We want to add a balance bike for children of about three: no pedals, the child sits, pushes with both feet and stops with them. Toy shops ask us for one that lasts through two or three children. Plan on 30,000 a year and a works cost of no more than 35 euros, because it has to sell at about 90. We're a steel tube shop: we bend, weld and paint. We can't roll strip into profiles or swage tube, and I won't buy machines for either.

The child may weigh 25 kg. I want half as much again in hand before anything bends for good, wherever on the saddle they sit. They'll also ride into kerbs and off them. The saddle must go down to 36 cm or lower and have at least 7 cm of adjustment, which a parent can use in the park without tools. The handlebar should have 5 cm of height adjustment; a tool is fine there. Small children must get on by themselves, so nothing higher than 23 cm off the ground just in front of the saddle. Keep the whole bike under 4.6 kg, and within 85 cm long, 52 cm wide and 62 cm high at any setting, so that it goes into a small car assembled.

It'll be used on gravel and rough paving, which mustn't shake the child about, and it'll be left out in the rain. Leave at least 12 mm between the tyres and the frame or fork so that fingers don't jam. A fall onto the end of the handlebar mustn't put a bare tube into anyone. Parts that wear should be ones an ordinary bike shop has.

The designer's answer:

**What the bike has to survive**

1. **Loads.** The rider is 250 N, so nothing may yield at 375 N. For kerbs I take 500 N, twice the rider's weight, at one wheel, upward or backward, and want the same 1.5 margin in the frame and fork. For the bar, I take the child's whole weight on one grip.

**Wheels and length**

2. **10-inch wheels, 500 mm wheelbase.** Tyres 250 mm across leave 250 mm between them for the feet and make the bike 750 mm long. A 12-inch tyre is about 305 mm across. With the same foot room it needs a 555 mm wheelbase and 860 mm overall, over the limit.

3. **Air tyres.** Solid foam is cheaper and never goes flat, but it is hard on gravel and few bike shops stock it. The tyre is the standard 47-152 with a car-type valve, bent sideways so that a pump's head fits between the spokes.

4. **Twelve radial spokes a wheel.** With no pedals or hub brake, the hub passes no torque to the rim, so crossed spokes would gain nothing. We can't roll a steel rim, so an aluminium extrusion is bent into a hoop and butt welded. Its bed is 2.6 mm thick, which leaves 1.5 mm under the nipple seats.

5. **Hubs.** Two drawn steel flanges are welded on a turned barrel, with hardened cups and cones and caged 3/16 inch balls. This avoids turning a hub from solid. Under 250 N a side, 30 mm in from the rear dropout, the M8 axle's thread core sees 7.5 N·m / 26.6 mm³ = about 280 MPa, so the axle is C45, quenched and tempered.

**A frame a small child can step through**

6. **One low, bent main tube.** A top tube up to the saddle clamp would pass nearly 300 mm above the ground in front of the saddle. Even a straight tube between the chosen ends would pass at about 240 mm. The bent tube, with its gusset on top, stays at about 200 mm.

7. **Steel.** Aluminium would save mass, but we weld steel and the cost aim is tight. Thin steel walls keep us under 4.6 kg.

8. **Main tube 40 mm deep, 30 mm wide, 1.2 mm wall.** With 500 N up at the front axle, 289 mm from the seat tube's face, it carries 144 N·m. Its section modulus is about 1,200 mm³, so it sees 120 MPa, without counting the gusset. A round 30 mm tube of the same wall would see about 190 MPa, above the 157 MPa that S235 allows with the margin.

9. **Four stays of 16 x 1.2 mm tube.** The upper pair bows round the tyre, so compression also bends it, to about 180 MPa in the 500 N case. That is too much for S235 with the margin; the stays are S355. The lower pair runs past the seat tube to the main tube's flanks.

**Steering**

10. **Head angle 71°, fork offset 15 mm.** Trail is (125 cos 71° - 15) / sin 71° = 27 mm, so the wheel centres itself.

11. **A threaded 1 inch headset.** Its standard fits let a bike shop replace it. The tab of a keyed washer sits in the steerer's keyway, so tightening the locknut doesn't disturb the bearing setting.

12. **Bar and quill.** A wedge on an M8 bolt locks the quill at any height. The bar slides 69 mm, from the head locknut up to the quill's mark. The bar is 22 x 1.2 mm: 250 N at 194 mm gives 48.5 N·m and 125 MPa. The grips are closed, with 4 mm of elastomer over the tube's end and a 44 mm flange.

13. **Steering stop at 50°.** Without one, with the bar fully down and the saddle raised, a grip would meet the saddle at about 85°, with a child's hand between. A length of 28 x 2 mm seat tube, welded under the main tube behind the fork's crown, catches a leg at about 50° either way and leaves over 100 mm between grip and saddle. The child's weight on one grip, 48.5 N·m, presses the leg on the stop 27 mm from the steering axis, with 1,800 N. That is 60 mm below the weld and makes 108 N·m / 990 mm³ = about 110 MPa, where S355 allows 237 MPa with the margin. Whether the 1.2 mm walls of leg and main tube take this without a dent is to be tested. A finger put behind the crown can be nipped between leg and stop. That stays open until a guard closes the gap.

**A saddle that moves without tools**

14. **Cam lever on a slit collar.** A pinch bolt needs a key. The post has 0.25 mm of play in its tube; taking that up closes the slot by π x 0.25 = 0.8 mm. A cam 1 mm off centre draws about 1.9 mm and stops 10° past its peak, so the bolt's tension holds it shut.

15. **Post.** It is 25 x 1.4 mm, in a seat tube bored to 25.25 mm. A ledge stops it at the bottom, where its full-size shank still fills the collar. A ring marks 50 mm of insertion, two diameters. Since we can't swage, the narrow top is a 22 mm tube welded 15 mm into the post. A sleeve over it widens the support under the saddle plate.

16. **Saddle.** A moulded polypropylene shell with a 3.6 mm spine and thinner cross ribs stands on a 5 mm steel plate. The spine is thicker than the shell's 2.5 mm wall, but any sink mark lies under the foam. Foam and a vinyl cover go over it.

**How it is made at 30,000 a year**

- Bar, stays, legs and main tube: cut and bent cold at radii of about 2.5 diameters (three depths on the main tube); frame and fork ends are pressed flat or coped as needed.
- Head tube: its bore is machined after welding, because weld heat pulls it out of round.
- Steering stop: cut from the seat tube's stock and coped to the main tube.
- Dropouts, saddle plate, gusset, washers, hub flanges, dust caps: blanked and formed in dies, one thickness each.
- Cups, races and cones: cold headed, case hardened, tracks ground.
- Grips, saddle shell and cam washer: injection moulded, with draft. Lever: die cast, then machined at the eye.
- Spokes: wire, headed, bent and thread rolled.
- Bought: tyres, tubes, rim tapes, caged balls, nipples, staples, stem bolts, saddle screws, axle nuts and cone locknuts.

**Order of assembly**

1. Weld and paint frame, fork, handlebar, hubs and post.
2. Press in the hub cups; lace and true the wheels; fit tapes, tubes and tyres, then balls, caps, axles and cones.
3. Press in the headset cups and crown race; fit the fork and set its bearings.
4. Fit the wheels, with hooked washers under the axle nuts.
5. Fit grips, quill and wedge.
6. Fit the clamp; cover the saddle, screw it to the post and slide it in.

**Check against the brief**

- Size: met, within 850 x 520 x 620 mm. 750 x 467 mm, and 544 mm high, or 560 mm with the bar at its mark. With the bar there and turned to the steering stop, one grip rises to about 610 mm; without the stop it would reach about 620 mm, right at the limit.
- Mass: met, 4.2 kg against 4.6.
- Saddle: met. 320 to 406 mm (360 or lower asked), 86 mm of travel (70 asked), no tools. Closing force is estimated at 100 to 135 N; the firmer grip that kerbs call for may raise it by 717 / 480 = 1.5, to about 150 to 200 N. To be tested.
- Bar adjustment: met, 69 mm against 50.
- Step-over: met, about 200 mm against 230.
- Tyre gap: met, 16 mm at the fork legs, against 12.
- 25 kg with 1.5 in hand: met for a child seated normally: with all 250 N on the rear wheel, the stays see 180 / 2 = 90 MPa of the 237 allowed. Not shown with all the weight near the nose or tail. There a 4 mm plate and a 2.4 mm spine would miss in small spots, with a margin of about 1.1 where the shell's spine beds on the plate and 1.25 at the plate's weld. The 5 mm plate has 1.25 x (5/4)² = 1.95, and the spine, half as thick again, 1.1 x 1.5 = 1.65, by estimates that leave out creep and the sun's heat, which softens polypropylene. The spine must be worked out for both, and thickened if it falls short. To be tested.
- Kerbs: missed at the saddle clamp; frame and fork are to be tested. The saddle has less in reserve than the frame. A 500 N drop puts 478 N along the post, and the clamp's estimated grip is about 480 N, so the post may creep down. The clamp must hold 1.5 x 478 = 717 N; a bought quick-release seat bolt is to be tried for it.
- Rough paths, rain, falls on the bar end: to be tested. Blackened bearing parts rely on grease and will rust first, so the headset needs seals and the hubs the sealed bearings named below.
- Bike shop parts: met for tyres, tubes, balls and headset; missed for hub cups, cones and the clamp's cam washer, which are our own. The bought bolt cures the last if it holds the post; the hubs need standard sealed bearings, such as 608, and new seats for them.
- Two or three children: not shown. Fatigue at the welds and wear in the bearings have to be worked out and tested.
- Cost: not costed, so the 35 euros aren't shown. Steel tube, drawn hub flanges, few spokes and standard bought parts serve it; all pieces and work must be priced before release.

Still open: only marks limit how far post and quill are raised, so both can be pulled out. Each needs a stop at its mark, unless the buyer agrees to marks alone, which is yet to be asked.

The model that follows doesn't have the changes named above, and can't be released without them.

design.py (build123d, millimetres) builds the pieces and their assembly, and ends with product, the parts list, where each made piece names the folder of its shop programs. Its other words: bodies: what moves as one, the first standing still; joins: how the copies of a body hold; joints: a tree, each at 0 in the pose drawn; after: joints that move first; holds_by: the pair that keeps a setting, or hand, or load; stops: copies that meet at the end of a range; rolls: how it runs on the floor; order: each copy with the way it comes from, and how far; show: about six seconds of the product at work; stands: false if it is held, hung or bolted down; comes_out: pulls right out; along: threaded on before the wire is fixed; seat: steadied by a rider; carries: the load of its use; yearly: how many are made in a year; spec: the ratings, loads, sizes and flows of such a product. Part 1 of 2:

FILE: design.py
import functools
import math

from build123d import *


# Layout
TYRE_D, WHEELBASE = 250, 500
HEAD_ANGLE, FORK_OFFSET, STEER = 71, 15, -18
SEAT_ANGLE, SEAT_FOOT = 73, (0, 44, 124)
FRONT_SPACING, REAR_SPACING = 95, 110  # standard widths over the hubs' locknuts

# Frame; heights on the head tube count from the front axle, those on the seat tube from its foot; weld beads are left off
HEAD_TUBE_D, HEAD_TUBE_WALL, HEAD_TUBE_L, HEAD_TUBE_Z = 33.7, 2, 80, 193
CUP_SEAT_D, CUP_SKIRT_D, CUP_SEAT_L = 30.1, 30.2, 8  # ISO 1 inch headset: the frame's seat and the cup
SEAT_TUBE_D, SEAT_TUBE_WALL, SEAT_TUBE_L = 28, 2, 146
SEAT_TUBE_BORE, POST_STOP_Z = 25.25, 6  # the bore ends in a ledge, which stops the post while its shank still fills the collar
PINCH_SLOT_W, PINCH_SLOT_L, PINCH_HOLE_D = 3, 32, 5
MAIN_DEPTH, MAIN_WIDTH, MAIN_WALL, MAIN_BEND_R = 40, 30, 1.2, 120
MAIN_PATH = [(0, -4, 28), (0, -104, 28), (0, -222, 143), (0, -257, 158)]
GUSSET_W, GUSSET_T, GUSSET_Z, GUSSET_SLOPE, GUSSET_L, GUSSET_HEEL = 26, 1, 55, 11, 90, 6
STAY_D, STAY_WALL, STAY_BEND_R, STAY_FLAT = 16, 1.2, 40, 12  # the pressed ends flare over 1.2 diameters only
UPPER_STAY_END, UPPER_STAY_SLOPE, UPPER_STAY_KNEE = (-10, 23.5), 23, (46, 128)
LOWER_STAY_END, LOWER_STAY_SLOPE, LOWER_STAY_KNEE, LOWER_STAY_L = (-18, -2.5), 10.5, (48, 206), 233
DROPOUT_T, DROPOUT_TAIL, DROPOUT_R = 3, 12, 12
STAY_LAP, STAY_SET = 10, 36  # the pressed ends lap on the dropout's inner face, and a slight bend sets them parallel to it
AXLE_SLOT_W, HOOK_HOLE_D, HOOK_Z = 8.4, 6, 15
STOP_Y, STOP_Z, STOP_L = 38, 146, 79  # the steering stop, of the seat tube's stock, counts from the steering axis; its top is cut to the main tube

# Fork
STEERER_FOOT_D, STEERER_FOOT_L, STEERER_Z, STEERER_L = 28, 39, 145, 149
STEERER_D, STEERER_PITCH, STEERER_THREAD_L = 25.4, 25.4 / 24, 22  # 1 inch x 24 tpi
STEERER_BORE = 22.225  # 7/8 inch, for the quill
CROWN_SEAT_D, CROWN_SEAT_L = 26.4, 7  # ISO crown race seat
SHOULDER_D, SHOULDER_H, SHOULDER_R = 30, 1.5, 0.4  # the crown race stands on it
KEYWAY_W, KEYWAY_DEPTH, KEYWAY_L = 3, 1.1, 14
FOOT_HOLE_D, FOOT_HOLE_Z = 5.5, 9
LEG_D, LEG_WALL, LEG_BEND_R, LEG_FLAT = 25, 1.2, 62, 35  # the pressed ends flare over 1.2 diameters only
LEG_TIP, LEG_TIP_W, LEG_TIP_R, LEG_BOW, LEG_KNEE, LEG_TOP = 9, 24, 5, 59, (54, 133), 173

# Headset
PRESS = 0.05
BALL_CONTACT = 45  # tracks curve less than their balls, which touch them at this angle
HEAD_BALL_R, HEAD_BALLS, HEAD_TRACK_R, HEAD_TRACK_Z, HEAD_CURVE_R = 2, 16, 16.8, 4, 2.3  # 5/32 inch balls
HEAD_CUP_D, HEAD_CUP_H, HEAD_CUP_BORE = 41, 8, 27.2
RACE_D, RACE_NOSE, RACE_H, RACE_CHAMFER = 37, 2.8, 9, 0.5
KNURL_D, KNURL_H, RACE_BOSS_D, ADJUSTER_H = 42.5, 3, 33, 13
KEYED_WASHER_D, KEYED_WASHER_T = 32, 1.5
LOCKNUT_AF, LOCKNUT_HEX_H, LOCKNUT_D, LOCKNUT_H, LOCKNUT_LIP, LOCKNUT_THREAD_L = 30, 6, 28, 11, 1.5, 7.5

BAR_D, BAR_WALL, BAR_BEND_R, BAR_Z, BAR_REACH = 22, 1.2, 55, 361, 40
BAR_HALF = [(45, 0, 0), (108, 1, 48), (229, 9, 53)]
EXTENSION_D, EXTENSION_WALL, EXTENSION_CUT = 20, 1.5, 4
QUILL_D, QUILL_WALL, QUILL_TOP, QUILL_L, QUILL_SLANT = 22, 1.5, 383, 150, 45
WEDGE_L, STEM_BOLT_D, STEM_BOLT_L = 16, 8, 160
QUILL_MARK, POST_MARK, MARK_R, MARK_DEPTH = 60, 50, 1.5, 0.2  # rings that mark the least insertion, from the lower tips
CAP_D, CAP_H, CAP_SPIGOT, CAP_RECESS_D, CAP_RECESS = 21.5, 3, 11, 13.5, 8
GRIP_D, GRIP_L, GRIP_DEPTH, GRIP_STRETCH = 29, 78, 74, 0.8
GRIP_FLANGE_D, GRIP_GUARD_D, GRIP_STEP_D, GRIP_END_D = 38, 44, 39, 32
GRIP_RIBS, GRIP_RIB_PITCH, GRIP_RIB_DEPTH = 36, 1.5, 0.18

POST_D, POST_WALL, POST_L, POST_Z, POST_TAPER_L, POST_TAPER_D = 25, 1.4, 144, 70, 4, 23.4
NECK_D, NECK_WALL, NECK_Z = 22, 1.5, 199
SLEEVE_D, SLEEVE_WALL, SLEEVE_Z, SADDLE_Z = 26.9, 2.4, 221, 236
COLLAR_D, COLLAR_H = 32, 20
LUG_W, LUG_L, LUG_R, LUG_Y = 12, 16, 4, 11
CLAMP_BOLT_D, CLAMP_BOLT_L, CLAMP_BOLT_Y, CLAMP_HOLE_D = 6, 70, 19.5, 6.5
CLAMP_BOLT_THREADS = 12, 26
PIVOT_X, PIVOT_D, PIVOT_PLAY, CAM_R, CAM_THROW, CAM_PAST = -33, 10, 0.1, 8.5, 1, 10
LEVER_H, LEVER_TIP_T, LEVER_DRAFT, LEVER_SLOT, LEVER_SLOT_TURN, LEVER_SWING = 13, 3.5, 1.5, 6.4, -18, 170
CAM_WASHER_D, CAM_SEAT_R = 14, 10
CLAMP_NUT_D, CLAMP_NUT_L, CLAMP_NUT_RIBS = 13, 20, 12

# Saddle; rows from nose to tail: y, half width, lower edge, top
SADDLE_ROWS = [(-108, 3, 19, 23), (-105, 7, 18, 26), (-98, 11, 17, 29), (-86, 14.5, 14.5, 32), (-68, 18, 8.5, 33.5), (-48, 21, 1, 33),
               (-28, 26, -6, 32), (-8, 34, -13, 31.5), (12, 44, -17, 31.5), (32, 53, -18, 31), (52, 56, -15, 30.5), (70, 54, -10, 29),
               (84, 47, -5.5, 26), (94, 35, -2, 21), (100, 20, 0.5, 13), (102, 8, 2, 7)]
SHELL_ROWS = [(-103, 5.5, 10, 18), (-97, 7.5, 9, 23), (-86, 10, 7, 25.5), (-68, 12, 2, 25), (-48, 14.5, -5, 23.5), (-28, 19, -12, 22),
              (-8, 27, -19, 21), (12, 37, -23, 21), (32, 46, -24, 21), (52, 49, -21, 20.5), (68, 47, -17, 19), (80, 41, -13, 15.5), (88, 31, -10, 10),
              (93, 18, -8, 2), (95, 8, -8, -2)]
SADDLE_FULLNESS, SADDLE_EDGE_R, COVER_T, SHELL_WALL = 2.5, 5, 1, 2.5
SHELL_RISE, HEM_RISE = 1.5, 7  # the shell's rim and the cover's hem inside it, over the lower edge
STAPLE_CROWN, STAPLE_LEG, STAPLE_T, STAPLE_W, STAPLE_RISE = 9.2, 6, 0.55, 0.75, 4.5
PLATE_T, PLATE_OUTLINE = 5, [(13, -17, 6), (26, 6, 10), (26, 46, 7)]
SADDLE_SCREWS = [(x, y) for y in (11, 39) for x in (-19, 19)]
SADDLE_SCREW_L = 16
BOSS_D, PILOT_D, RIB_H, RIB_T, SPINE_L, PLATE_HOLE_D = 8.5, 3.4, 27, 1.8, 150, 4.5
SPINE_T, NOSE_RIB_Y = 3.6, -15  # the spine carries the nose; a cross rib braces it and stands on the plate's front edge

# Wheels; sizes along the axle count from the wheel's middle
TYRE_W, TYRE_WALL, TREAD_DEPTH, TREAD_PAIRS, TYRE_SEAM_H, TYRE_SEAM_W = 45, 2.5, 1.6, 9, 0.3, 1
NARROW_GROOVE = [(0, 5, 0.8), (-13, 9, 12), (-27, 24), (-21, 24), (-11, 11, 10), (1, 7.5, 0.8)]
BROAD_GROOVE = [(0, 5, 0.8), (-9, 7, 3), (-14, 12, 5), (-24, 13.5, 6), (-30, 24), (-14, 24), (-10, 14, 8), (-6, 9.5, 4), (1, 7.5, 0.8)]
BEAD_SEAT_D = 152  # ISO 5775 size 47-152
RIM_D, RIM_W, RIM_INNER_D, RIM_WALL, RIM_BED = 165, 32, 134, 1.5, 2.6
TUBE_WALL, TAPE_D, TAPE_W, TAPE_T = 1, 144, 18, 0.8
VALVE_D, VALVE_HOLE_D, VALVE_R, VALVE_BEND_R, VALVE_OUT, VALVE_CAP_D, VALVE_CAP_L = 7.7, 8.5, 54, 6, 25, 9.5, 10  # bent Schrader valve
SPOKES, SPOKE_PHASE, SPOKE_D, SPOKE_BEND_R, SPOKE_HEAD = 12, 15, 2, 4, (4, 1.2)
SPOKE_CIRCLE_R, SPOKE_HOLE_D = 17, 2.6
SPOKE_THREAD_D, SPOKE_THREAD_L, SPOKE_PITCH = 2.3, 10, 25.4 / 56  # DIN 79012 FG 2.3, rolled up from the wire
NIPPLE_D, NIPPLE_L, NIPPLE_HEAD_D, NIPPLE_HEAD_H, NIPPLE_THREAD_L, NIPPLE_STAGGER = 4, 10, 6.4, 2, 9, 3
NIPPLE_HOLE_D, NIPPLE_SINK, NIPPLE_SINK_D = 4.2, 1.1, 12
BARREL_D, BARREL_WALL = 14, 1.8
SPIGOT_D, SPIGOT_L, FLANGE_HOLE_D = 12, 1.2, 12.1
FLANGE_D, FLANGE_T, FLANGE_Z, FLANGE_CUP_D, FLANGE_CUP_DEPTH, FLANGE_BEND_R = 41, 1.5, 30, 26, 9, 1.5
HUB_BALL_R, HUB_BALLS, HUB_TRACK_R, HUB_CURVE_R = 2.4, 7, 7.5, 2.8  # 3/16 inch balls
HUB_CUP_H, HUB_CUP_FLOOR, HUB_CUP_HOLE, SHEET_PRESS = 9.5, 1.5, 11, 0.09  # the cup is knurled into the drawn flange
DUST_CAP_D, DUST_CAP_T, DUST_CAP_H, DUST_CAP_HOLE = 20.6, 0.5, 3, 14.6
CONE_D, CONE_AF, CONE_HEX_H, CONE_END, CONE_WRAP = 14, 12, 4, 35.5, 70
AXLE_D, AXLE_PAST, SPACER_D, SPACER_WALL, THIN_NUT_H = 8, 8.5, 12, 1.8, 4
WASHER_D, WASHER_T, HOOK_W, HOOK_L = 16, 1.2, 4, 3

# Places
REAR = Pos(0, WHEELBASE / 2, TYRE_D / 2)
SEAT = Pos(SEAT_FOOT) * Rot(SEAT_ANGLE - 90, 0, 0)
HEAD = Pos(0, -WHEELBASE / 2, TYRE_D / 2) * Rot(HEAD_ANGLE - 90, 0, 0) * Pos(0, FORK_OFFSET, 0)
STEER_STOP = HEAD * Pos(0, STOP_Y, STOP_Z)
FORK = HEAD * Rot(0, 0, STEER)
LEG_RAKE = math.degrees(math.atan2(FORK_OFFSET, LEG_TOP))
FRONT = FORK * Pos(0, -FORK_OFFSET, 0) * Rot(-LEG_RAKE, 0, 0)
UPPER_STAYS = REAR * Pos(0, *UPPER_STAY_END) * Rot(-UPPER_STAY_SLOPE, 0, 0)
LOWER_STAYS = REAR * Pos(0, *LOWER_STAY_END) * Rot(-LOWER_STAY_SLOPE, 0, 0)
GUSSET = Plane(Pos(0, 0, GUSSET_Z) * Rot(90 + GUSSET_SLOPE, 0, 0))
CLAMP = SEAT * Pos(0, 0, SEAT_TUBE_L - COLLAR_H / 2)
SADDLE = SEAT * Pos(0, 0, SADDLE_Z) * Rot(90 - SEAT_ANGLE, 0, 0)
QUILL_PLAY = STEERER_BORE - QUILL_D
STEM = FORK * Pos(0, -QUILL_PLAY / 2)  # the wedge has forced the quill against the steerer's front wall
BAR = STEM * Pos(0, -BAR_REACH, BAR_Z)
ALONG_X, FLIP = Rot(0, 90, 0), Rot(180, 0, 0)
ON_END = (Align.CENTER, Align.CENTER, Align.MIN)

# Sizes that follow from those above
STAY_X, LEG_X = REAR_SPACING / 2 - STAY_WALL, FRONT_SPACING / 2 + LEG_WALL
KNEE = (FORK.inverse() * FRONT * Pos(LEG_KNEE[0], 0, LEG_KNEE[1])).position
STEER_MAX = math.degrees(math.acos((LEG_D + SEAT_TUBE_D) / 2 / STOP_Y) - math.atan2(KNEE.Y, KNEE.X))  # a leg meets the stop
BAR_PATH = [(-x, y, z) for x, y, z in BAR_HALF[::-1]] + BAR_HALF
TYRE_MID_R = (TYRE_D - TYRE_W) / 2 - TYRE_SEAM_H
BED_R, BEAD_Z = RIM_INNER_D / 2 + RIM_BED, RIM_W / 2 - RIM_WALL - TYRE_WALL
HUB_CUP_Z, HUB_CUP_D = FLANGE_Z - FLANGE_CUP_DEPTH, FLANGE_CUP_D - 2 * FLANGE_T
HEAD_ROOM, HUB_ROOM = (curve - (curve - ball) * math.cos(math.radians(BALL_CONTACT))  # from a ball's middle to the walls and floors of its races
                       for curve, ball in ((HEAD_CURVE_R, HEAD_BALL_R), (HUB_CURVE_R, HUB_BALL_R)))
HUB_TRACK_Z = HUB_CUP_Z + HUB_CUP_FLOOR + HUB_ROOM
BARREL_SHOULDER_Z = HUB_CUP_Z - FLANGE_T
QUILL_MARK_Z = QUILL_MARK - QUILL_D / 2 * math.tan(math.radians(QUILL_SLANT))
SPOKE_ELBOW, NIPPLE_SEAT = Vector(SPOKE_CIRCLE_R, 0, FLANGE_Z - FLANGE_T - 1.2), Vector(BED_R - NIPPLE_SINK, 0, NIPPLE_STAGGER)
SPOKE_WAY = (NIPPLE_SEAT - SPOKE_ELBOW).normalized()
SPOKE_PATH = [Vector(SPOKE_CIRCLE_R, 0, FLANGE_Z + SPOKE_HEAD[1]), SPOKE_ELBOW, NIPPLE_SEAT + SPOKE_WAY * (NIPPLE_HEAD_H - 0.5)]
SPOKE_PLACES = [Rot(0, 0, SPOKE_PHASE + 360 * k / SPOKES) * Rot(180 * (k % 2), 0, 0) for k in range(SPOKES)]
SINK_H = (NIPPLE_SINK_D - NIPPLE_D) / 2
NIPPLE = Plane(NIPPLE_SEAT, x_dir=(0, 1, 0), z_dir=SPOKE_WAY).location
VALVE = Plane((BED_R, 0, 0), x_dir=(0, 1, 0), z_dir=(-1, 0, 0)).location
CAM_CENTRE = Vector(CAM_THROW, 0).rotate(Axis.Z, CAM_PAST)
LUG_FACE = PINCH_SLOT_W / 2 + LUG_W
CAM_REACH = CAM_CENTRE.X + CAM_R - LEVER_SLOT / 2 * math.tan(math.radians(LEVER_DRAFT))
CAM_WASHER_L = -PIVOT_X - CAM_REACH - LUG_FACE + PRESS / 2  # the shut cam squeezes it


def outline(points, plane=Plane.XZ):
    """A sketch through corners (u, v), or (u, v, radius) where one is rounded."""
    with BuildSketch(plane) as sketch:
        with BuildLine():
            Polyline([p[:2] for p in points], close=True)
        make_face()
        for u, v, *radius in points:
            if radius:
                fillet(sketch.vertices().sort_by_distance((u, v, 0))[0], radius[0])
    return sketch.sketch


def turned(profile):
    with BuildPart() as part:
        revolve(outline(profile), Axis.Z)
    return part.part


def straight_tube(d, wall, length):
    with BuildPart() as tube:
        Cylinder(d / 2, length, align=ON_END)
        Hole(d / 2 - wall)
    return tube.part


def marked(tube, d, z):
    with BuildPart() as part:
        add(tube)
        with Locations((0, 0, z)):
            Torus(d / 2 - MARK_DEPTH + MARK_R, MARK_R, mode=Mode.SUBTRACT)
    return part.part


def flat_width(d, wall):
    return math.pi * (d - wall) / 2 + wall


def start_plane(path):
    """Square to a path at its start, with x toward its first bend."""
    a, b, c = map(Vector, path[:3])
    heading = (b - a).normalized()
    return Plane(a, x_dir=(c - b) - heading * (c - b).dot(heading), z_dir=heading)


def bent_tube(path, radius, d, wall, flat=0):
    """A tube along a path of corners; flat is the length of its start that is pressed shut."""
    start, wide, round_from = start_plane(path), flat_width(d, wall), flat + 1.2 * d if flat else 0
    with BuildPart() as tube:
        with BuildLine() as line:
            FilletPolyline(start.offset(round_from).origin, *path[1:], radius=radius)
        with BuildSketch(start.offset(round_from)):
            Circle(d / 2)
            Circle(d / 2 - wall, mode=Mode.SUBTRACT)
        sweep(path=line.wire())
        if flat:
            with BuildSketch(start):
                RectangleRounded(2 * wall, wide, 0.1)
            extrude(amount=flat)
            for inset, mode in ((0, Mode.ADD), (wall, Mode.SUBTRACT)):
                with BuildSketch(start.offset(flat + inset / 3)):
                    RectangleRounded(max(2 * (wall - inset), 0.3), wide - 2 * inset, 0.1)
                with BuildSketch(start.offset(round_from)):
                    RectangleRounded(d - 2 * inset, d - 2 * inset, d / 2 - inset - 0.1)
                loft(ruled=True, mode=mode)
    return tube.part


def coped(tube, *mates):
    """The tube with its ends cut to fit on other tubes, each (place, diameter)."""
    with BuildPart() as part:
        add(tube)
        for place, d in mates:
            with Locations(place):
                Cylinder(d / 2, 1000, mode=Mode.SUBTRACT)
    return part.part


# Frame

def make_head_tube():
    with BuildPart() as tube:
        add(straight_tube(HEAD_TUBE_D, HEAD_TUBE_WALL, HEAD_TUBE_L))
        Hole(CUP_SEAT_D / 2)
    return tube.part


def make_seat_tube():
    with BuildPart() as tube:
        add(straight_tube(SEAT_TUBE_D, SEAT_TUBE_WALL, SEAT_TUBE_L))
        with Locations((0, 0, SEAT_TUBE_L)):
            Hole(SEAT_TUBE_BORE / 2, SEAT_TUBE_L - POST_STOP_Z)
        with BuildSketch(Plane.XZ):
            with Locations((0, SEAT_TUBE_L - PINCH_SLOT_L)):
                Circle(PINCH_HOLE_D / 2)
                Rectangle(PINCH_SLOT_W, PINCH_SLOT_L, align=(Align.CENTER, Align.MIN))
        extrude(amount=-SEAT_TUBE_D, mode=Mode.SUBTRACT)
    return tube.part


@functools.cache
def main_sweep(inset):
    with BuildPart() as bar:
        with BuildLine() as line:
            FilletPolyline(MAIN_PATH, radius=MAIN_BEND_R)
        with BuildSketch(start_plane(MAIN_PATH)):
            SlotOverall(MAIN_DEPTH - 2 * inset, MAIN_WIDTH - 2 * inset)
        sweep(path=line.wire())
    return bar.part


MAIN_MATES = [(Pos(), SEAT_TUBE_D), (SEAT.inverse() * HEAD, HEAD_TUBE_D)]


def make_main_tube():
    with BuildPart() as tube:
        add(main_sweep(0))
        add(main_sweep(MAIN_WALL), mode=Mode.SUBTRACT)
    return coped(tube.part, *MAIN_MATES)


def gusset_channel(inset, past=0):
    with BuildPart() as channel:
        with BuildSketch(GUSSET.offset(-past)):
            Circle(GUSSET_W / 2 - inset)
            Rectangle(GUSSET_W - 2 * inset, GUSSET_W + past, align=(Align.CENTER, Align.MAX))
        extrude(amount=GUSSET_L + 2 * past)
    return channel.part


def gusset_seam():
    """Where the channel's inside meets the main tube, seen from the side."""
    r = GUSSET_W / 2 - GUSSET_T
    lines = [(r, -11), (r, -7), (r, -3.5), *(Vector(r, 0).rotate(Axis.Z, a) for a in (0, 20, 40, 60, 88))]
    hits = [main_sweep(0).find_intersection_points(Axis(GUSSET.from_local_coords(at), GUSSET.z_dir))[0][0] for at in lines]
    return [(hit.Y, hit.Z) for hit in hits]


def make_gusset():
    with BuildPart() as gusset:
        add(gusset_channel(0))
        add(gusset_channel(GUSSET_T), mode=Mode.SUBTRACT)
        with BuildSketch(Plane.YZ):
            with BuildLine():
                seam = Spline(gusset_seam())
                Polyline(seam @ 1, seam @ 1 + (0, 20), (-GUSSET_HEEL, 2 * GUSSET_Z), (-GUSSET_HEEL, (seam @ 0).Y), seam @ 0)
            make_face()
        extrude(amount=GUSSET_W, both=True, mode=Mode.INTERSECT)
    return coped(gusset.part, MAIN_MATES[0])


def make_steering_stop():
    """It hangs from the main tube behind the fork's crown, where a leg meets it on either side."""
    with BuildPart() as stop:
        add(straight_tube(SEAT_TUBE_D, SEAT_TUBE_WALL, STOP_L))
        with Locations(STEER_STOP.inverse() * SEAT):
            add(main_sweep(0), mode=Mode.SUBTRACT)
    return stop.part


UPPER_STAY_MATE = (UPPER_STAYS.inverse() * SEAT, SEAT_TUBE_D)


def upper_stay_path(side):
    knee = Vector(side * UPPER_STAY_KNEE[0], -UPPER_STAY_KNEE[1])
    seat = Plane.XY.intersect(Axis(UPPER_STAY_MATE[0]))
    return [(side * STAY_X, 0, 0), (side * STAY_X, -STAY_SET, 0), knee, seat + (knee - seat).normalized() * 9]


def make_right_upper_stay():
    return coped(bent_tube(upper_stay_path(-1), STAY_BEND_R, STAY_D, STAY_WALL, STAY_FLAT), UPPER_STAY_MATE)


def make_left_upper_stay():
    return mirror(make_right_upper_stay(), Plane.YZ)


def lower_stay_path():
    knee, flank = Vector(LOWER_STAY_KNEE[0], -LOWER_STAY_KNEE[1]), Vector(MAIN_WIDTH / 2, -LOWER_STAY_L)
    return [(STAY_X, 0, 0), (STAY_X, -STAY_SET, 0), knee, flank + (flank - knee).normalized() * STAY_D / 2]

def make_lower_stay():
    with BuildPart() as stay:
        add(bent_tube(lower_stay_path(), STAY_BEND_R, STAY_D, STAY_WALL, STAY_FLAT))
        split(bisect_by=Plane.YZ.offset(MAIN_WIDTH / 2))
    return stay.part


def dropout_outline():
    """It reaches over both stays' ends, and its front edges stand square to them."""
    def corner(end, slope, ahead, side):
        return tuple(Vector(end) + Vector(-ahead, side * flat_width(STAY_D, STAY_WALL) / 2).rotate(Axis.Z, -slope))[:2]

    upper, lower = (UPPER_STAY_END, UPPER_STAY_SLOPE), (LOWER_STAY_END, LOWER_STAY_SLOPE)
    slot, heel = AXLE_SLOT_W / 2, corner(*lower, 0, -1)
    return [(*corner(*upper, STAY_LAP, 1), 2), corner(*upper, STAY_LAP, -1), corner(*lower, STAY_LAP, 1), (*corner(*lower, STAY_LAP, -1), 2), heel,
            (DROPOUT_TAIL, heel[1], 8), (DROPOUT_TAIL, -slot, 1), (-slot, -slot, slot - 0.1), (-slot, slot, slot - 0.1), (DROPOUT_TAIL, slot, 1), (DROPOUT_TAIL, 27, DROPOUT_R)]


def make_dropout():
    with BuildPart() as plate:
        extrude(outline(dropout_outline(), Plane.XY), DROPOUT_T, dir=(0, 0, 1))
        with Locations((0, HOOK_Z, DROPOUT_T)):
            Hole(HOOK_HOLE_D / 2)
    return plate.part


def make_collar():
    """A slit band, welded to the seat tube at its front only, so that both halves can close."""
    with BuildPart() as collar:
        Cylinder(COLLAR_D / 2, COLLAR_H)
        Hole(SEAT_TUBE_D / 2)
        with Locations((0, COLLAR_D / 2)):
            Box(PINCH_SLOT_W, COLLAR_D, COLLAR_H, mode=Mode.SUBTRACT)
    return collar.part


LUG_MATE = (Pos(), COLLAR_D)

def make_lug():
    """Solid, so that the bolt pulls the band tight and has no ear to fold."""
    with BuildPart() as lug:
        with BuildSketch(Plane.XZ.offset(-LUG_Y)):
            with Locations((LUG_FACE - LUG_W / 2, 0)):
                RectangleRounded(LUG_W, COLLAR_H, LUG_R)
        extrude(amount=-LUG_L)
        with Locations(Pos(LUG_FACE, CLAMP_BOLT_Y) * ALONG_X):
            Hole(CLAMP_HOLE_D / 2, LUG_W)
    return coped(lug.part, LUG_MATE)


# Fork and headset

def make_steerer():
    seat_r, seat_top, under = (CROWN_SEAT_D + PRESS) / 2, STEERER_FOOT_L + CROWN_SEAT_L, STEERER_FOOT_L - SHOULDER_H
    with BuildPart() as steerer:
        add(turned([(STEERER_BORE / 2, 0), (STEERER_FOOT_D / 2, 0), (STEERER_FOOT_D / 2, under - 1), (SHOULDER_D / 2, under), (SHOULDER_D / 2, STEERER_FOOT_L),
                    (seat_r, STEERER_FOOT_L, SHOULDER_R), (seat_r, seat_top), (STEERER_D / 2, seat_top + 2), (STEERER_D / 2, STEERER_L - 0.7),
                    (STEERER_D / 2 - 0.7, STEERER_L), (STEERER_BORE / 2, STEERER_L)]))
        with BuildSketch(Plane.XZ.offset(KEYWAY_DEPTH - STEERER_D / 2)):
            with Locations((0, STEERER_L)):
                SlotOverall(2 * KEYWAY_L, KEYWAY_W, rotation=90)
        extrude(amount=-2, mode=Mode.SUBTRACT)
        with Locations(Pos(0, 0, FOOT_HOLE_Z) * Rot(90, 0, 0)):
            Cylinder(FOOT_HOLE_D / 2, 2 * STEERER_FOOT_D, mode=Mode.SUBTRACT)
    return steerer.part


LEG_MATE = (FRONT.inverse() * FORK, STEERER_FOOT_D)
LEG_END = [(-flat_width(LEG_D, LEG_WALL) / 2, LEG_FLAT - LEG_TIP - 4), (-LEG_TIP_W / 2, -LEG_TIP, LEG_TIP_R),
           (LEG_TIP_W / 2, -LEG_TIP, LEG_TIP_R), (flat_width(LEG_D, LEG_WALL) / 2, LEG_FLAT - LEG_TIP - 4)]


def leg_path(side):
    knee, top = Vector(side * LEG_KNEE[0], 0, LEG_KNEE[1]), Vector(0, 0, math.hypot(LEG_TOP, FORK_OFFSET))
    return [(side * LEG_X, 0, -LEG_TIP), (side * LEG_X, 0, LEG_BOW), knee, top]


def make_right_leg():
    with BuildPart() as leg:
        add(coped(bent_tube(leg_path(-1), LEG_BEND_R, LEG_D, LEG_WALL, LEG_FLAT), LEG_MATE))
        with BuildSketch(Plane.YZ.offset(-LEG_X)):
            with Locations((0, LEG_END[0][1])):
                Rectangle(2 * LEG_D, LEG_FLAT, align=(Align.CENTER, Align.MAX))
            add(outline(LEG_END, Plane.XY), mode=Mode.SUBTRACT)
            SlotCenterPoint((0, -LEG_TIP), (0, 0), AXLE_SLOT_W)
            with Locations((0, HOOK_Z)):
                Circle(HOOK_HOLE_D / 2)
        extrude(amount=2 * LEG_WALL, both=True, mode=Mode.SUBTRACT)
    return leg.part


def make_left_leg():
    return mirror(make_right_leg(), Plane.YZ)


def head_cup_profile(stock=0):
    bore, skirt, wall = HEAD_CUP_BORE / 2, CUP_SKIRT_D / 2 + stock, HEAD_TRACK_R + HEAD_ROOM - stock
    floor = HEAD_TRACK_Z - HEAD_ROOM + stock
    return [(bore, -CUP_SEAT_L), (skirt - 0.4, -CUP_SEAT_L), (skirt, 1 - CUP_SEAT_L), (skirt, 0), (HEAD_CUP_D / 2, 0, 3),
            (HEAD_CUP_D / 2, HEAD_CUP_H, 0.5), (wall, HEAD_CUP_H), (wall, floor, HEAD_CURVE_R - stock), (bore, floor)]


def make_head_cup():
    return turned(head_cup_profile())


def race_track(stock=0):
    nose, top = HEAD_TRACK_R - HEAD_ROOM + stock, HEAD_TRACK_Z + HEAD_ROOM - stock
    return [(nose, RACE_NOSE), (nose, top, HEAD_CURVE_R - stock), (RACE_D / 2, top)]


def crown_race_profile(stock=0):
    bore = CROWN_SEAT_D / 2 - stock
    return [(bore, RACE_NOSE), *race_track(stock), (RACE_D / 2, RACE_H, 1),
            (CROWN_SEAT_D / 2 + RACE_CHAMFER, RACE_H), (bore, RACE_H - RACE_CHAMFER - stock)]


def make_crown_race():
    return turned(crown_race_profile())


def adjusting_race_profile(stock=0, bore=STEERER_D):
    low = HEAD_CUP_H + 0.5
    return [(bore / 2, RACE_NOSE), *race_track(stock), (RACE_D / 2, low, 0.5), (KNURL_D / 2, low), (KNURL_D / 2, low + KNURL_H),
            (RACE_BOSS_D / 2 + 1, low + KNURL_H), (RACE_BOSS_D / 2, ADJUSTER_H), (bore / 2, ADJUSTER_H)]


def make_adjusting_race():
    return turned(adjusting_race_profile())


def ball_ring(track_r, ball_r, balls):
    with BuildPart() as ring:
        Cylinder(track_r + 0.6, 1)
        Hole(track_r - 0.6)
        with PolarLocations(track_r, balls):
            Sphere(ball_r - 0.015, rotation=(0, 0, 90))
    return ring.part


def make_head_balls():
    return ball_ring(HEAD_TRACK_R, HEAD_BALL_R, HEAD_BALLS)


def keyed_hole():
    with BuildSketch() as hole:
        Circle(STEERER_D / 2 + 0.1)
        with Locations((0, STEERER_D / 2 - KEYWAY_DEPTH + 0.1)):
            Rectangle(KEYWAY_W - 0.4, 2, align=(Align.CENTER, Align.MIN), mode=Mode.SUBTRACT)
    return hole.sketch


def make_keyed_washer():
    with BuildPart() as washer:
        Cylinder(KEYED_WASHER_D / 2, KEYED_WASHER_T, align=ON_END)
        extrude(keyed_hole(), KEYED_WASHER_T, mode=Mode.SUBTRACT)
    return washer.part


def locknut_profile(bore=STEERER_D):
    corner, lip = LOCKNUT_AF / 2 + 1.5, QUILL_D / 2 + 0.25
    return [(bore / 2, 0), (corner, 0, 0.8), (corner, LOCKNUT_HEX_H, 0.8), (LOCKNUT_D / 2, LOCKNUT_HEX_H), (LOCKNUT_D / 2, LOCKNUT_H, 0.8),
            (lip, LOCKNUT_H), (lip, LOCKNUT_H - LOCKNUT_LIP), (bore / 2, LOCKNUT_H - LOCKNUT_LIP)]


def make_locknut():
    with BuildPart() as nut:
        add(turned(locknut_profile()))
        with BuildSketch():
            RegularPolygon(LOCKNUT_AF / 2, 6, major_radius=False)
        extrude(amount=LOCKNUT_H, mode=Mode.INTERSECT)
    return nut.part


# Handlebar

def make_bar():
    return bent_tube(BAR_PATH, BAR_BEND_R, BAR_D, BAR_WALL)


EXTENSION_MATES = [(Rot(90, 0, 0), QUILL_D), (Pos(0, 0, BAR_REACH) * ALONG_X, BAR_D)]


def make_extension():
    return coped(straight_tube(EXTENSION_D, EXTENSION_WALL, BAR_REACH), *EXTENSION_MATES)


SLANT = Plane.XY.rotated((QUILL_SLANT, 0, 0))


def make_quill():
    with BuildPart() as quill:
        with Locations((0, 0, -QUILL_D)):
            add(straight_tube(QUILL_D, QUILL_WALL, QUILL_L + QUILL_D))
        split(bisect_by=SLANT)
    return marked(quill.part, QUILL_D, QUILL_MARK_Z)


def make_wedge():
    with BuildPart() as wedge:
        Cylinder(QUILL_D / 2, 2 * WEDGE_L)
        Hole(STEM_BOLT_D / 2)
        split(bisect_by=SLANT, keep=Keep.BOTTOM)
    return wedge.part


def stem_cap_profile():
    spigot, hole, recess = QUILL_D / 2 - QUILL_WALL - 0.15, STEM_BOLT_D / 2 + 0.25, CAP_RECESS_D / 2
    return [(hole, -CAP_SPIGOT), (spigot, -CAP_SPIGOT, 0.5), (spigot, 0), (CAP_D / 2, 0), (CAP_D / 2, CAP_H / 2, 1), (recess, CAP_H),
            (recess, CAP_H - CAP_RECESS), (hole, CAP_H - CAP_RECESS)]


def make_stem_cap():
    return turned(stem_cap_profile())


def grip_bore():
    mouth = (BAR_D - GRIP_STRETCH) / 2
    return [(mouth, 0), (mouth - GRIP_DEPTH * math.tan(math.radians(0.55)), GRIP_DEPTH), (0, GRIP_DEPTH)]


def grip_skin():
    r = GRIP_D / 2
    ribs = [(r - deep, 7 + (k + at) * GRIP_RIB_PITCH) for k in range(GRIP_RIBS) for deep, at in ((0, 0), (GRIP_RIB_DEPTH, 0.5))]
    return [(GRIP_FLANGE_D / 2, 0, 1.6), (GRIP_FLANGE_D / 2, 3.8, 1.6), (r, 4.5, 1.5), *ribs, (r, 61), (r, 63.5, 1.5), (GRIP_GUARD_D / 2, 65, 1.8), (GRIP_GUARD_D / 2, 68.5, 2),
            (GRIP_END_D / 2, 71.4), (GRIP_END_D / 2, 72.6), (GRIP_STEP_D / 2, 72.9, 1), (GRIP_STEP_D / 2, 75.3, 1), (GRIP_END_D / 2, 75.8),
            (GRIP_END_D / 2, GRIP_L - 0.6, 1), (0, GRIP_L)]


def make_grip():
    return turned(grip_skin() + grip_bore()[::-1])


# Seat clamp, post and saddle

def lever_plan():
    """The eye is the cam; the blade curves round the collar, and its tip stops on the collar's front."""
    reach, tip = -PIVOT_X, -CLAMP_BOLT_Y - COLLAR_D / 2
    with BuildSketch() as plan:
        with Locations((reach, 0)):
            Circle(LEVER_TIP_T - tip)
        with Locations((reach, -2)):
            Circle(-tip - 2, mode=Mode.SUBTRACT)
        with Locations((reach + 1, 0)):
            Rectangle(2 * reach, 2 * reach, align=Align.MAX, mode=Mode.INTERSECT)
        with Locations(CAM_CENTRE):
            Circle(CAM_R)
        fillet(plan.vertices().sort_by(Axis.X)[-2:], 1.2)
    return plan.sketch


def lever_casting():
    with BuildPart() as casting:
        extrude(lever_plan(), LEVER_H / 2, taper=LEVER_DRAFT)
        mirror(about=Plane.XY)
    return casting.part


def make_lever():
    with BuildPart() as lever:
        add(lever_casting())
        Cylinder((PIVOT_D + PIVOT_PLAY) / 2, LEVER_H, mode=Mode.SUBTRACT)
        with Locations(Rot(0, 0, LEVER_SLOT_TURN) * Pos(0, -CLAMP_BOLT_D / 2 - 1)):
            Box(3 * CAM_R, 2 * CAM_R, LEVER_SLOT, align=(Align.CENTER, Align.MIN, Align.CENTER), mode=Mode.SUBTRACT)
    return lever.part


def make_pivot_pin():
    with BuildPart() as pin:
        Cylinder(PIVOT_D / 2, LEVER_H)
        Cylinder(CLAMP_BOLT_D / 2, 2 * PIVOT_D, rotation=(0, 90, 0), mode=Mode.SUBTRACT)
    return pin.part


def stud(d, length):
    with BuildPart() as rod:
        Cylinder(d / 2, length)
        chamfer(rod.edges().filter_by(GeomType.CIRCLE), 0.6)
    return rod.part


def make_draw_bolt():
    return stud(CLAMP_BOLT_D, CLAMP_BOLT_L)


def make_cam_washer():
    with BuildPart() as washer:
        with BuildSketch():
            Circle(CAM_WASHER_D / 2)
            Circle(CLAMP_HOLE_D / 2, mode=Mode.SUBTRACT)
        extrude(amount=CAM_WASHER_L + 3, taper=1)
        with Locations((0, 0, CAM_WASHER_L + CAM_SEAT_R)):
            Cylinder(CAM_SEAT_R, 2 * CAM_WASHER_D, rotation=(0, 90, 0), mode=Mode.SUBTRACT)
    return washer.part


def clamp_nut_section():
    with BuildSketch() as section:
        Circle(CLAMP_NUT_D / 2)
        with PolarLocations(CLAMP_NUT_D / 2 + 0.4, CLAMP_NUT_RIBS):
            Circle(1, mode=Mode.SUBTRACT)
    return section.sketch


def make_clamp_nut():
    with BuildPart() as nut:
        extrude(clamp_nut_section(), CLAMP_NUT_L)
        Hole(CLAMP_BOLT_D / 2)
    return nut.part


def make_seat_post():
    r, bore = POST_D / 2, POST_D / 2 - POST_WALL
    return marked(turned([(bore, 0), (r, 0), (r, POST_L - POST_TAPER_L), (POST_TAPER_D / 2, POST_L), (bore, POST_L)]), POST_D, POST_MARK)


def tube_under_plate(d, wall, z):
    """A tube that stands at the height z on the seat tube's axis and is mitred to the saddle plate."""
    with BuildPart() as tube:
        add(straight_tube(d, wall, SADDLE_Z - z + d))
        split(bisect_by=Plane(Pos(0, 0, -z) * SEAT.inverse() * SADDLE).offset(-PLATE_T), keep=Keep.BOTTOM)
    return tube.part


def make_post_neck():
    return tube_under_plate(NECK_D, NECK_WALL, NECK_Z)


def make_post_sleeve():
    return tube_under_plate(SLEEVE_D, SLEEVE_WALL, SLEEVE_Z)


def plate_outline():
    return PLATE_OUTLINE + [(-x, y, r) for x, y, r in PLATE_OUTLINE[::-1]]


def make_saddle_plate():
    with BuildPart() as plate:
        extrude(outline(plate_outline(), Plane.XY), PLATE_T, dir=(0, 0, 1))
        with Locations(SADDLE_SCREWS):
            Hole(PLATE_HOLE_D / 2)
    return plate.part


def edge_radius(half, low, top):
    return min(SADDLE_EDGE_R, half / 2, (top - low) / 3)


def arch(y, half, low, top, edge=0):
    """A section across the saddle; its lower edges turn in with the radius edge."""
    power, side = 2 / SADDLE_FULLNESS, [(half - edge, low), (half - 0.3 * edge, low + 0.3 * edge)] if edge else []
    side += [(half * math.cos(a) ** power, low + edge + (top - low - edge) * math.sin(a) ** power) for a in map(math.radians, (0, 8, 22, 45, 68))]
    points = [Vector(x, y, z) for x, z in side + [(0, top)] + [(-x, z) for x, z in side[::-1]]]
    steps = [0.4, 0.4, 0.7, 0.9, 1.3, 1.4, 1.5][-len(side):]
    along = [sum((steps + steps[::-1])[:k]) for k in range(len(points))]
    return Wire([Edge.make_spline(points, parameters=along), Edge.make_line(points[-1], points[0])])


def inset_rows(rows, inset, floor):
    mid, half_length = (rows[0][0] + rows[-1][0]) / 2, (rows[-1][0] - rows[0][0]) / 2
    return [(y - inset * ((y - mid) / half_length) ** 3, half - inset, low + floor, top - inset) for y, half, low, top in rows]


@functools.cache
def saddle_body(inset):
    return Solid.make_loft([arch(*row, edge_radius(*row[1:])) for row in inset_rows(SADDLE_ROWS, inset, inset)])


@functools.cache
def shell_body(inset):
    return Solid.make_loft([arch(*row) for row in inset_rows(SHELL_ROWS, inset, -inset)])


def below_edge(rise):
    """All that lies under the line of the saddle's lower edge, raised by rise."""
    with BuildPart() as block:
        with BuildSketch(Plane.YZ):
            with BuildLine():
                edge = Spline([(y, low + rise) for y, _, low, _ in SADDLE_ROWS[2:-2]])
                Polyline(edge @ 1, (150, rise + 15), (150, -60), (-150, -60), (-150, rise + 25), edge @ 0)
            make_face()
        extrude(amount=100, both=True)
    return block.part


def shell_ribs():
    with BuildPart() as ribs:
        with BuildSketch():
            with Locations(SADDLE_SCREWS):
                Circle(BOSS_D / 2)
            with Locations((0, NOSE_RIB_Y), *[(0, y) for x, y in SADDLE_SCREWS if x > 0]):
                Rectangle(120, RIB_T)
            Rectangle(SPINE_T, SPINE_L)
        extrude(amount=RIB_H, taper=-0.6)
        with Locations(SADDLE_SCREWS):
            Cone(PILOT_D / 2, PILOT_D / 2 - 0.25, RIB_H, align=ON_END, mode=Mode.SUBTRACT)
    return ribs.part


@functools.cache
def shell_room():
    with BuildPart() as room:
        add(shell_body(SHELL_WALL))
        add(shell_ribs(), mode=Mode.SUBTRACT)
    return room.part


def make_saddle_shell():
    with BuildPart() as shell:
        add(shell_body(0))
        add(shell_room(), mode=Mode.SUBTRACT)
        add(below_edge(SHELL_RISE), mode=Mode.SUBTRACT)
    return shell.part


def make_saddle_pad():
    with BuildPart() as pad:
        add(saddle_body(COVER_T))
        add(shell_body(0), mode=Mode.SUBTRACT)
    return pad.part


def make_saddle_cover():
    """Its hem is pulled round the shell's rim and up the inside."""
    with BuildPart() as cover:
        add(saddle_body(0))
        add(saddle_body(COVER_T) - (shell_body(SHELL_WALL) & below_edge(HEM_RISE)), mode=Mode.SUBTRACT)
        add(shell_body(SHELL_WALL + COVER_T), mode=Mode.SUBTRACT)
    return cover.part


# Wheels

def rim_section():
    """Bead seats and flanges to ISO 5775; the well between them gives the beads slack to pass over a flange."""
    middle = BEAD_SEAT_D / 2 + 1
    with BuildSketch() as well:
        with Locations((middle, 0)):
            Ellipse(middle - BED_R, RIM_W / 2 - RIM_WALL)
            Rectangle(RIM_W, 2 * BEAD_Z, mode=Mode.INTERSECT)
    with BuildSketch() as section:
        with Locations((middle, 0)):
            Ellipse(middle - RIM_INNER_D / 2, RIM_W / 2)
            Rectangle(RIM_D / 2 - middle, RIM_W, align=(Align.MIN, Align.CENTER))
        add(well.sketch, mode=Mode.SUBTRACT)
        with Locations((BEAD_SEAT_D / 2, 0)):
            Rectangle(RIM_W, RIM_W - 2 * RIM_WALL, align=(Align.MIN, Align.CENTER), mode=Mode.SUBTRACT)
        fillet(section.vertices().group_by(Axis.X)[-1], 0.6)
    return section.sketch

def make_rim():
    with BuildPart() as rim:
        with BuildSketch(Plane.XZ):
            add(rim_section())
        revolve(axis=Axis.Z)
        with Locations([place * NIPPLE for place in SPOKE_PLACES]):
            Cylinder(NIPPLE_HOLE_D / 2, NIPPLE_L, mode=Mode.SUBTRACT)
            Cone(NIPPLE_D / 2, NIPPLE_SINK_D / 2, SINK_H, align=ON_END, mode=Mode.SUBTRACT)
        with Locations(VALVE):
            Cylinder(VALVE_HOLE_D / 2, VALVE_HOLE_D, mode=Mode.SUBTRACT)
    return rim.part


def carcass_section(inset):
    with BuildSketch() as section:
        with Locations((TYRE_MID_R, 0)):
            Circle(TYRE_W / 2 - TREAD_DEPTH - inset)
        with Locations((BEAD_SEAT_D / 2 + max(inset - TYRE_WALL, 0), 0)):
            Rectangle(TYRE_W / 2, RIM_W - 2 * RIM_WALL - 2 * inset, align=(Align.MIN, Align.CENTER))
    return section.sketch


def tread_groove(corners):
    with BuildPart() as groove:
        extrude(outline(corners, Plane.YZ.offset(TYRE_MID_R - 4)), TYRE_W, dir=(1, 0, 0))
        Torus(TYRE_MID_R, TYRE_W / 2 - TREAD_DEPTH + 0.1, rotation=(0, 0, 180), mode=Mode.SUBTRACT)
    return groove.part

def make_tyre():
    with BuildPart() as tyre:
        with BuildSketch(Plane.XZ):
            with Locations((TYRE_MID_R, 0)):
                Circle(TYRE_W / 2)
            split(bisect_by=Plane.YZ.offset(TYRE_MID_R + 2))
            with Locations((TYRE_D / 2, 0)):
                Rectangle(TREAD_DEPTH, TYRE_SEAM_W, align=(Align.MAX, Align.CENTER))
            add(carcass_section(0))
            add(carcass_section(TYRE_WALL), mode=Mode.SUBTRACT)
        revolve(axis=Axis.Z)
        for k, corners in enumerate((NARROW_GROOVE, BROAD_GROOVE)):
            with PolarLocations(0, TREAD_PAIRS, start_angle=180 / TREAD_PAIRS * k), Locations(Pos(), FLIP):
                add(tread_groove(corners), mode=Mode.SUBTRACT)
    return tyre.part


def tube_section(inset):
    """It fills the tyre and the rim's well."""
    half = [(TAPE_D / 2 + inset, TAPE_W / 2 - inset), (BEAD_SEAT_D / 2 + inset, BEAD_Z - inset)]
    with BuildSketch() as section:
        add(carcass_section(TYRE_WALL + inset))
        Polygon(*[(r, -z) for r, z in half], *half[::-1], align=None)
    return section.sketch


def make_inner_tube():
    """Its valve is bent out to the left, where a pump's head has room."""
    stem = [(TAPE_D / 2 + TUBE_WALL / 2, 0, 0), (VALVE_R, 0, 0), (VALVE_R, 0, VALVE_OUT - VALVE_CAP_L)]
    with BuildPart() as tube:
        with BuildSketch(Plane.XZ):
            add(tube_section(0))
            add(tube_section(TUBE_WALL), mode=Mode.SUBTRACT)
        revolve(axis=Axis.Z)
        with BuildLine() as line:
            FilletPolyline(stem, radius=VALVE_BEND_R)
        with BuildSketch(start_plane(stem)):
            Circle(VALVE_D / 2)
        sweep(path=line.wire())
        with Locations(stem[-1]):
            Cylinder(VALVE_CAP_D / 2, VALVE_CAP_L, align=ON_END)
    return tube.part


def make_rim_tape():
    """It lies in the well, flat over the nipples instead of sagging between them."""
    with BuildPart() as tape:
        Cylinder(TAPE_D / 2, TAPE_W)
        Hole(TAPE_D / 2 - TAPE_T)
        with Locations(VALVE):
            Cylinder(VALVE_HOLE_D / 2, VALVE_HOLE_D, mode=Mode.SUBTRACT)
    return tape.part


def make_spoke():
    with BuildPart() as spoke:
        with BuildLine() as line:
            FilletPolyline(SPOKE_PATH, radius=SPOKE_BEND_R)
        with BuildSketch(start_plane(SPOKE_PATH)):
            Circle(SPOKE_D / 2)
        sweep(path=line.wire())
        with Locations(start_plane(SPOKE_PATH)):
            Cylinder(SPOKE_HEAD[0] / 2, SPOKE_HEAD[1], align=ON_END)
        with Locations(start_plane(SPOKE_PATH[::-1])):
            Cylinder(SPOKE_THREAD_D / 2, SPOKE_THREAD_L, align=ON_END)
    return spoke.part


def make_nipple():
    bore, r, head = SPOKE_THREAD_D / 2, NIPPLE_D / 2, NIPPLE_HEAD_D / 2
    with BuildPart() as nipple:
        add(turned([(bore, -NIPPLE_L), (r, -NIPPLE_L), (r, 0), (head, head - r), (head - 0.6, NIPPLE_HEAD_H), (bore, NIPPLE_HEAD_H)]))
        with Locations((0, 0, -NIPPLE_L)), PolarLocations(NIPPLE_D / 2, 4):
            Box(0.7, NIPPLE_D, 4, align=ON_END, mode=Mode.SUBTRACT)
    return nipple.part


def make_hub_barrel():
    """Its shoulders set the flanges square and apart; its spigots centre them, and end short of the cups."""
    end = BARREL_SHOULDER_Z + SPIGOT_L
    half = [(BARREL_D / 2, BARREL_SHOULDER_Z), (SPIGOT_D / 2, BARREL_SHOULDER_Z), (SPIGOT_D / 2, end), (BARREL_D / 2 - BARREL_WALL, end)]
    return turned(half + [(r, -z) for r, z in half[::-1]])


def flange_faces(edge=FLANGE_D / 2, hole=FLANGE_HOLE_D / 2):
    """The flange's two faces, from the middle outward."""
    wall, r, t = HUB_CUP_D / 2, FLANGE_BEND_R, FLANGE_T
    return ([(hole, HUB_CUP_Z), (wall, HUB_CUP_Z, r), (wall, FLANGE_Z, r + t), (edge, FLANGE_Z)],
            [(hole, HUB_CUP_Z - t), (wall + t, HUB_CUP_Z - t, r + t), (wall + t, FLANGE_Z - t, r), (edge, FLANGE_Z - t)])


def make_hub_flange():
    outer, inner = flange_faces()
    with BuildPart() as flange:
        add(turned(outer + inner[::-1]))
        with Locations((0, 0, FLANGE_Z)), PolarLocations(SPOKE_CIRCLE_R, SPOKES // 2):
            Hole(SPOKE_HOLE_D / 2)
    return flange.part


def hub_cup_profile(stock=0):
    """The dust cap sits on a step in its chamfered mouth."""
    outer, wall, floor = (HUB_CUP_D + SHEET_PRESS) / 2, HUB_TRACK_R + HUB_ROOM - stock, HUB_CUP_FLOOR + stock
    mouth, step = DUST_CAP_D / 2, HUB_CUP_H - DUST_CAP_H
    return [(HUB_CUP_HOLE / 2, 0), (outer, 0, FLANGE_BEND_R + 0.5), (outer, HUB_CUP_H), (mouth + 0.3, HUB_CUP_H), (mouth - stock, HUB_CUP_H - 0.6 - 2 * stock),
            (mouth - stock, step), (wall, step), (wall, floor, HUB_CURVE_R - stock), (HUB_CUP_HOLE / 2, floor)]


def make_hub_cup():
    return turned(hub_cup_profile())


def make_hub_balls():
    return ball_ring(HUB_TRACK_R, HUB_BALL_R, HUB_BALLS)


def dust_cap_faces(hole=DUST_CAP_HOLE / 2, low=-DUST_CAP_H):
    r, t = (DUST_CAP_D + SHEET_PRESS) / 2, DUST_CAP_T
    return [(hole, 0), (r, 0, 3 * t), (r, low)], [(hole, -t), (r - t, -t, 2 * t), (r - t, low)]


def make_dust_cap():
    outer, inner = dust_cap_faces()
    return turned(outer + inner[::-1])


def cone_track(stock=0):
    """Heights count from the middle of the balls; the track runs CONE_WRAP degrees round them."""
    nose, r, wrap = HUB_TRACK_R - HUB_ROOM + stock, HUB_CURVE_R - stock, math.radians(CONE_WRAP)
    corner = HUB_ROOM - HUB_CURVE_R + r * math.tan(wrap / 2)
    return [(nose, -1), (nose, corner, r), (CONE_D / 2, corner + (CONE_D / 2 - nose) / math.tan(wrap))]


def cone_profile(stock=0, bore=AXLE_D):
    end = CONE_END - HUB_TRACK_Z
    return [(bore / 2, -1), *cone_track(stock), (CONE_D / 2, end), (bore / 2, end)]


def make_cone():
    end = CONE_END - HUB_TRACK_Z
    with BuildPart() as cone:
        add(turned(cone_profile()))
        with BuildSketch(Plane.XY.offset(end)):
            Circle(CONE_D)
            RegularPolygon(CONE_AF / 2, 6, major_radius=False, mode=Mode.SUBTRACT)
        extrude(amount=-CONE_HEX_H, mode=Mode.SUBTRACT)
    return cone.part


def spacer_length(spacing):
    return spacing / 2 - THIN_NUT_H - CONE_END


def make_front_spacer():
    return straight_tube(SPACER_D, SPACER_WALL, spacer_length(FRONT_SPACING))


def make_rear_spacer():
    return straight_tube(SPACER_D, SPACER_WALL, spacer_length(REAR_SPACING))


FRONT_FACE, REAR_FACE = FRONT_SPACING / 2 + 2 * LEG_WALL, REAR_SPACING / 2 + DROPOUT_T


def axle_lengths(face):
    """The whole axle, then the thread on each end."""
    half = face + AXLE_PAST
    return 2 * half, half - HUB_CUP_Z, half - HUB_CUP_Z


def make_front_axle():
    return stud(AXLE_D, axle_lengths(FRONT_FACE)[0])


def make_rear_axle():
    return stud(AXLE_D, axle_lengths(REAR_FACE)[0])


def make_hook_washer():
    t = WASHER_T
    with BuildPart() as washer:
        Cylinder(WASHER_D / 2, t, align=ON_END)
        extrude(outline([(0, 0), (HOOK_Z - t / 2, 0, t), (HOOK_Z - t / 2, -HOOK_L), (HOOK_Z + t / 2, -HOOK_L), (HOOK_Z + t / 2, t, 2 * t), (0, t)]), HOOK_W / 2, both=True)
        Hole(AXLE_SLOT_W / 2)
    return washer.part


# Standard parts

def hexagon_nut(height):
    with BuildPart() as nut:
        add(turned([(0, 0), (6.5, 0), (7.5, 0.8), (7.5, height - 0.8), (6.5, height), (0, height)]))
        with BuildSketch():
            RegularPolygon(6.5, 6, major_radius=False)
        extrude(amount=height, mode=Mode.INTERSECT)
    return nut.part


def make_thin_nut():
    with BuildPart() as nut:
        add(hexagon_nut(THIN_NUT_H))
        Hole(AXLE_D / 2)
    return nut.part


def make_dome_nut():
    with BuildPart() as nut:
        add(hexagon_nut(6.4))
        add(turned([(0, 6.4), (6.15, 6.4), (6.15, 16, 6), (0, 16)]))
        Cylinder(AXLE_D / 2, 9.6, align=ON_END, mode=Mode.SUBTRACT)
    return nut.part


def make_stem_bolt():
    with BuildPart() as bolt:
        add(turned([(0, -STEM_BOLT_L), (3.4, -STEM_BOLT_L), (4, 0.6 - STEM_BOLT_L), (4, 0), (6.5, 0), (6.5, 7.2), (5.8, 8), (0, 8)]))
        with BuildSketch(Plane.XY.offset(8)):
            RegularPolygon(3, 6, major_radius=False)
        extrude(amount=-4.4, mode=Mode.SUBTRACT)
    return bolt.part


def make_saddle_screw():
    with BuildPart() as screw:
        add(turned([(0, -SADDLE_SCREW_L), (0.4, -SADDLE_SCREW_L), (2.1, 3.4 - SADDLE_SCREW_L), (2.1, 0), (4, 0), (4, 2), (2.6, 3.5), (0, 3.5)]))
        with Locations((0, 0, 3.5)), PolarLocations(0, 2, angular_range=180):
            Box(4.4, 0.9, 4, mode=Mode.SUBTRACT)
    return screw.part


def make_staple():
    with BuildPart() as staple:
        with BuildSketch(Plane.XZ):
            with Locations((0, STAPLE_T)):
                Rectangle(STAPLE_CROWN, STAPLE_LEG, align=(Align.CENTER, Align.MAX))
            Rectangle(STAPLE_CROWN - 2 * STAPLE_T, STAPLE_LEG, align=(Align.CENTER, Align.MAX), mode=Mode.SUBTRACT)
        extrude(amount=STAPLE_W / 2, both=True)
    return staple.part
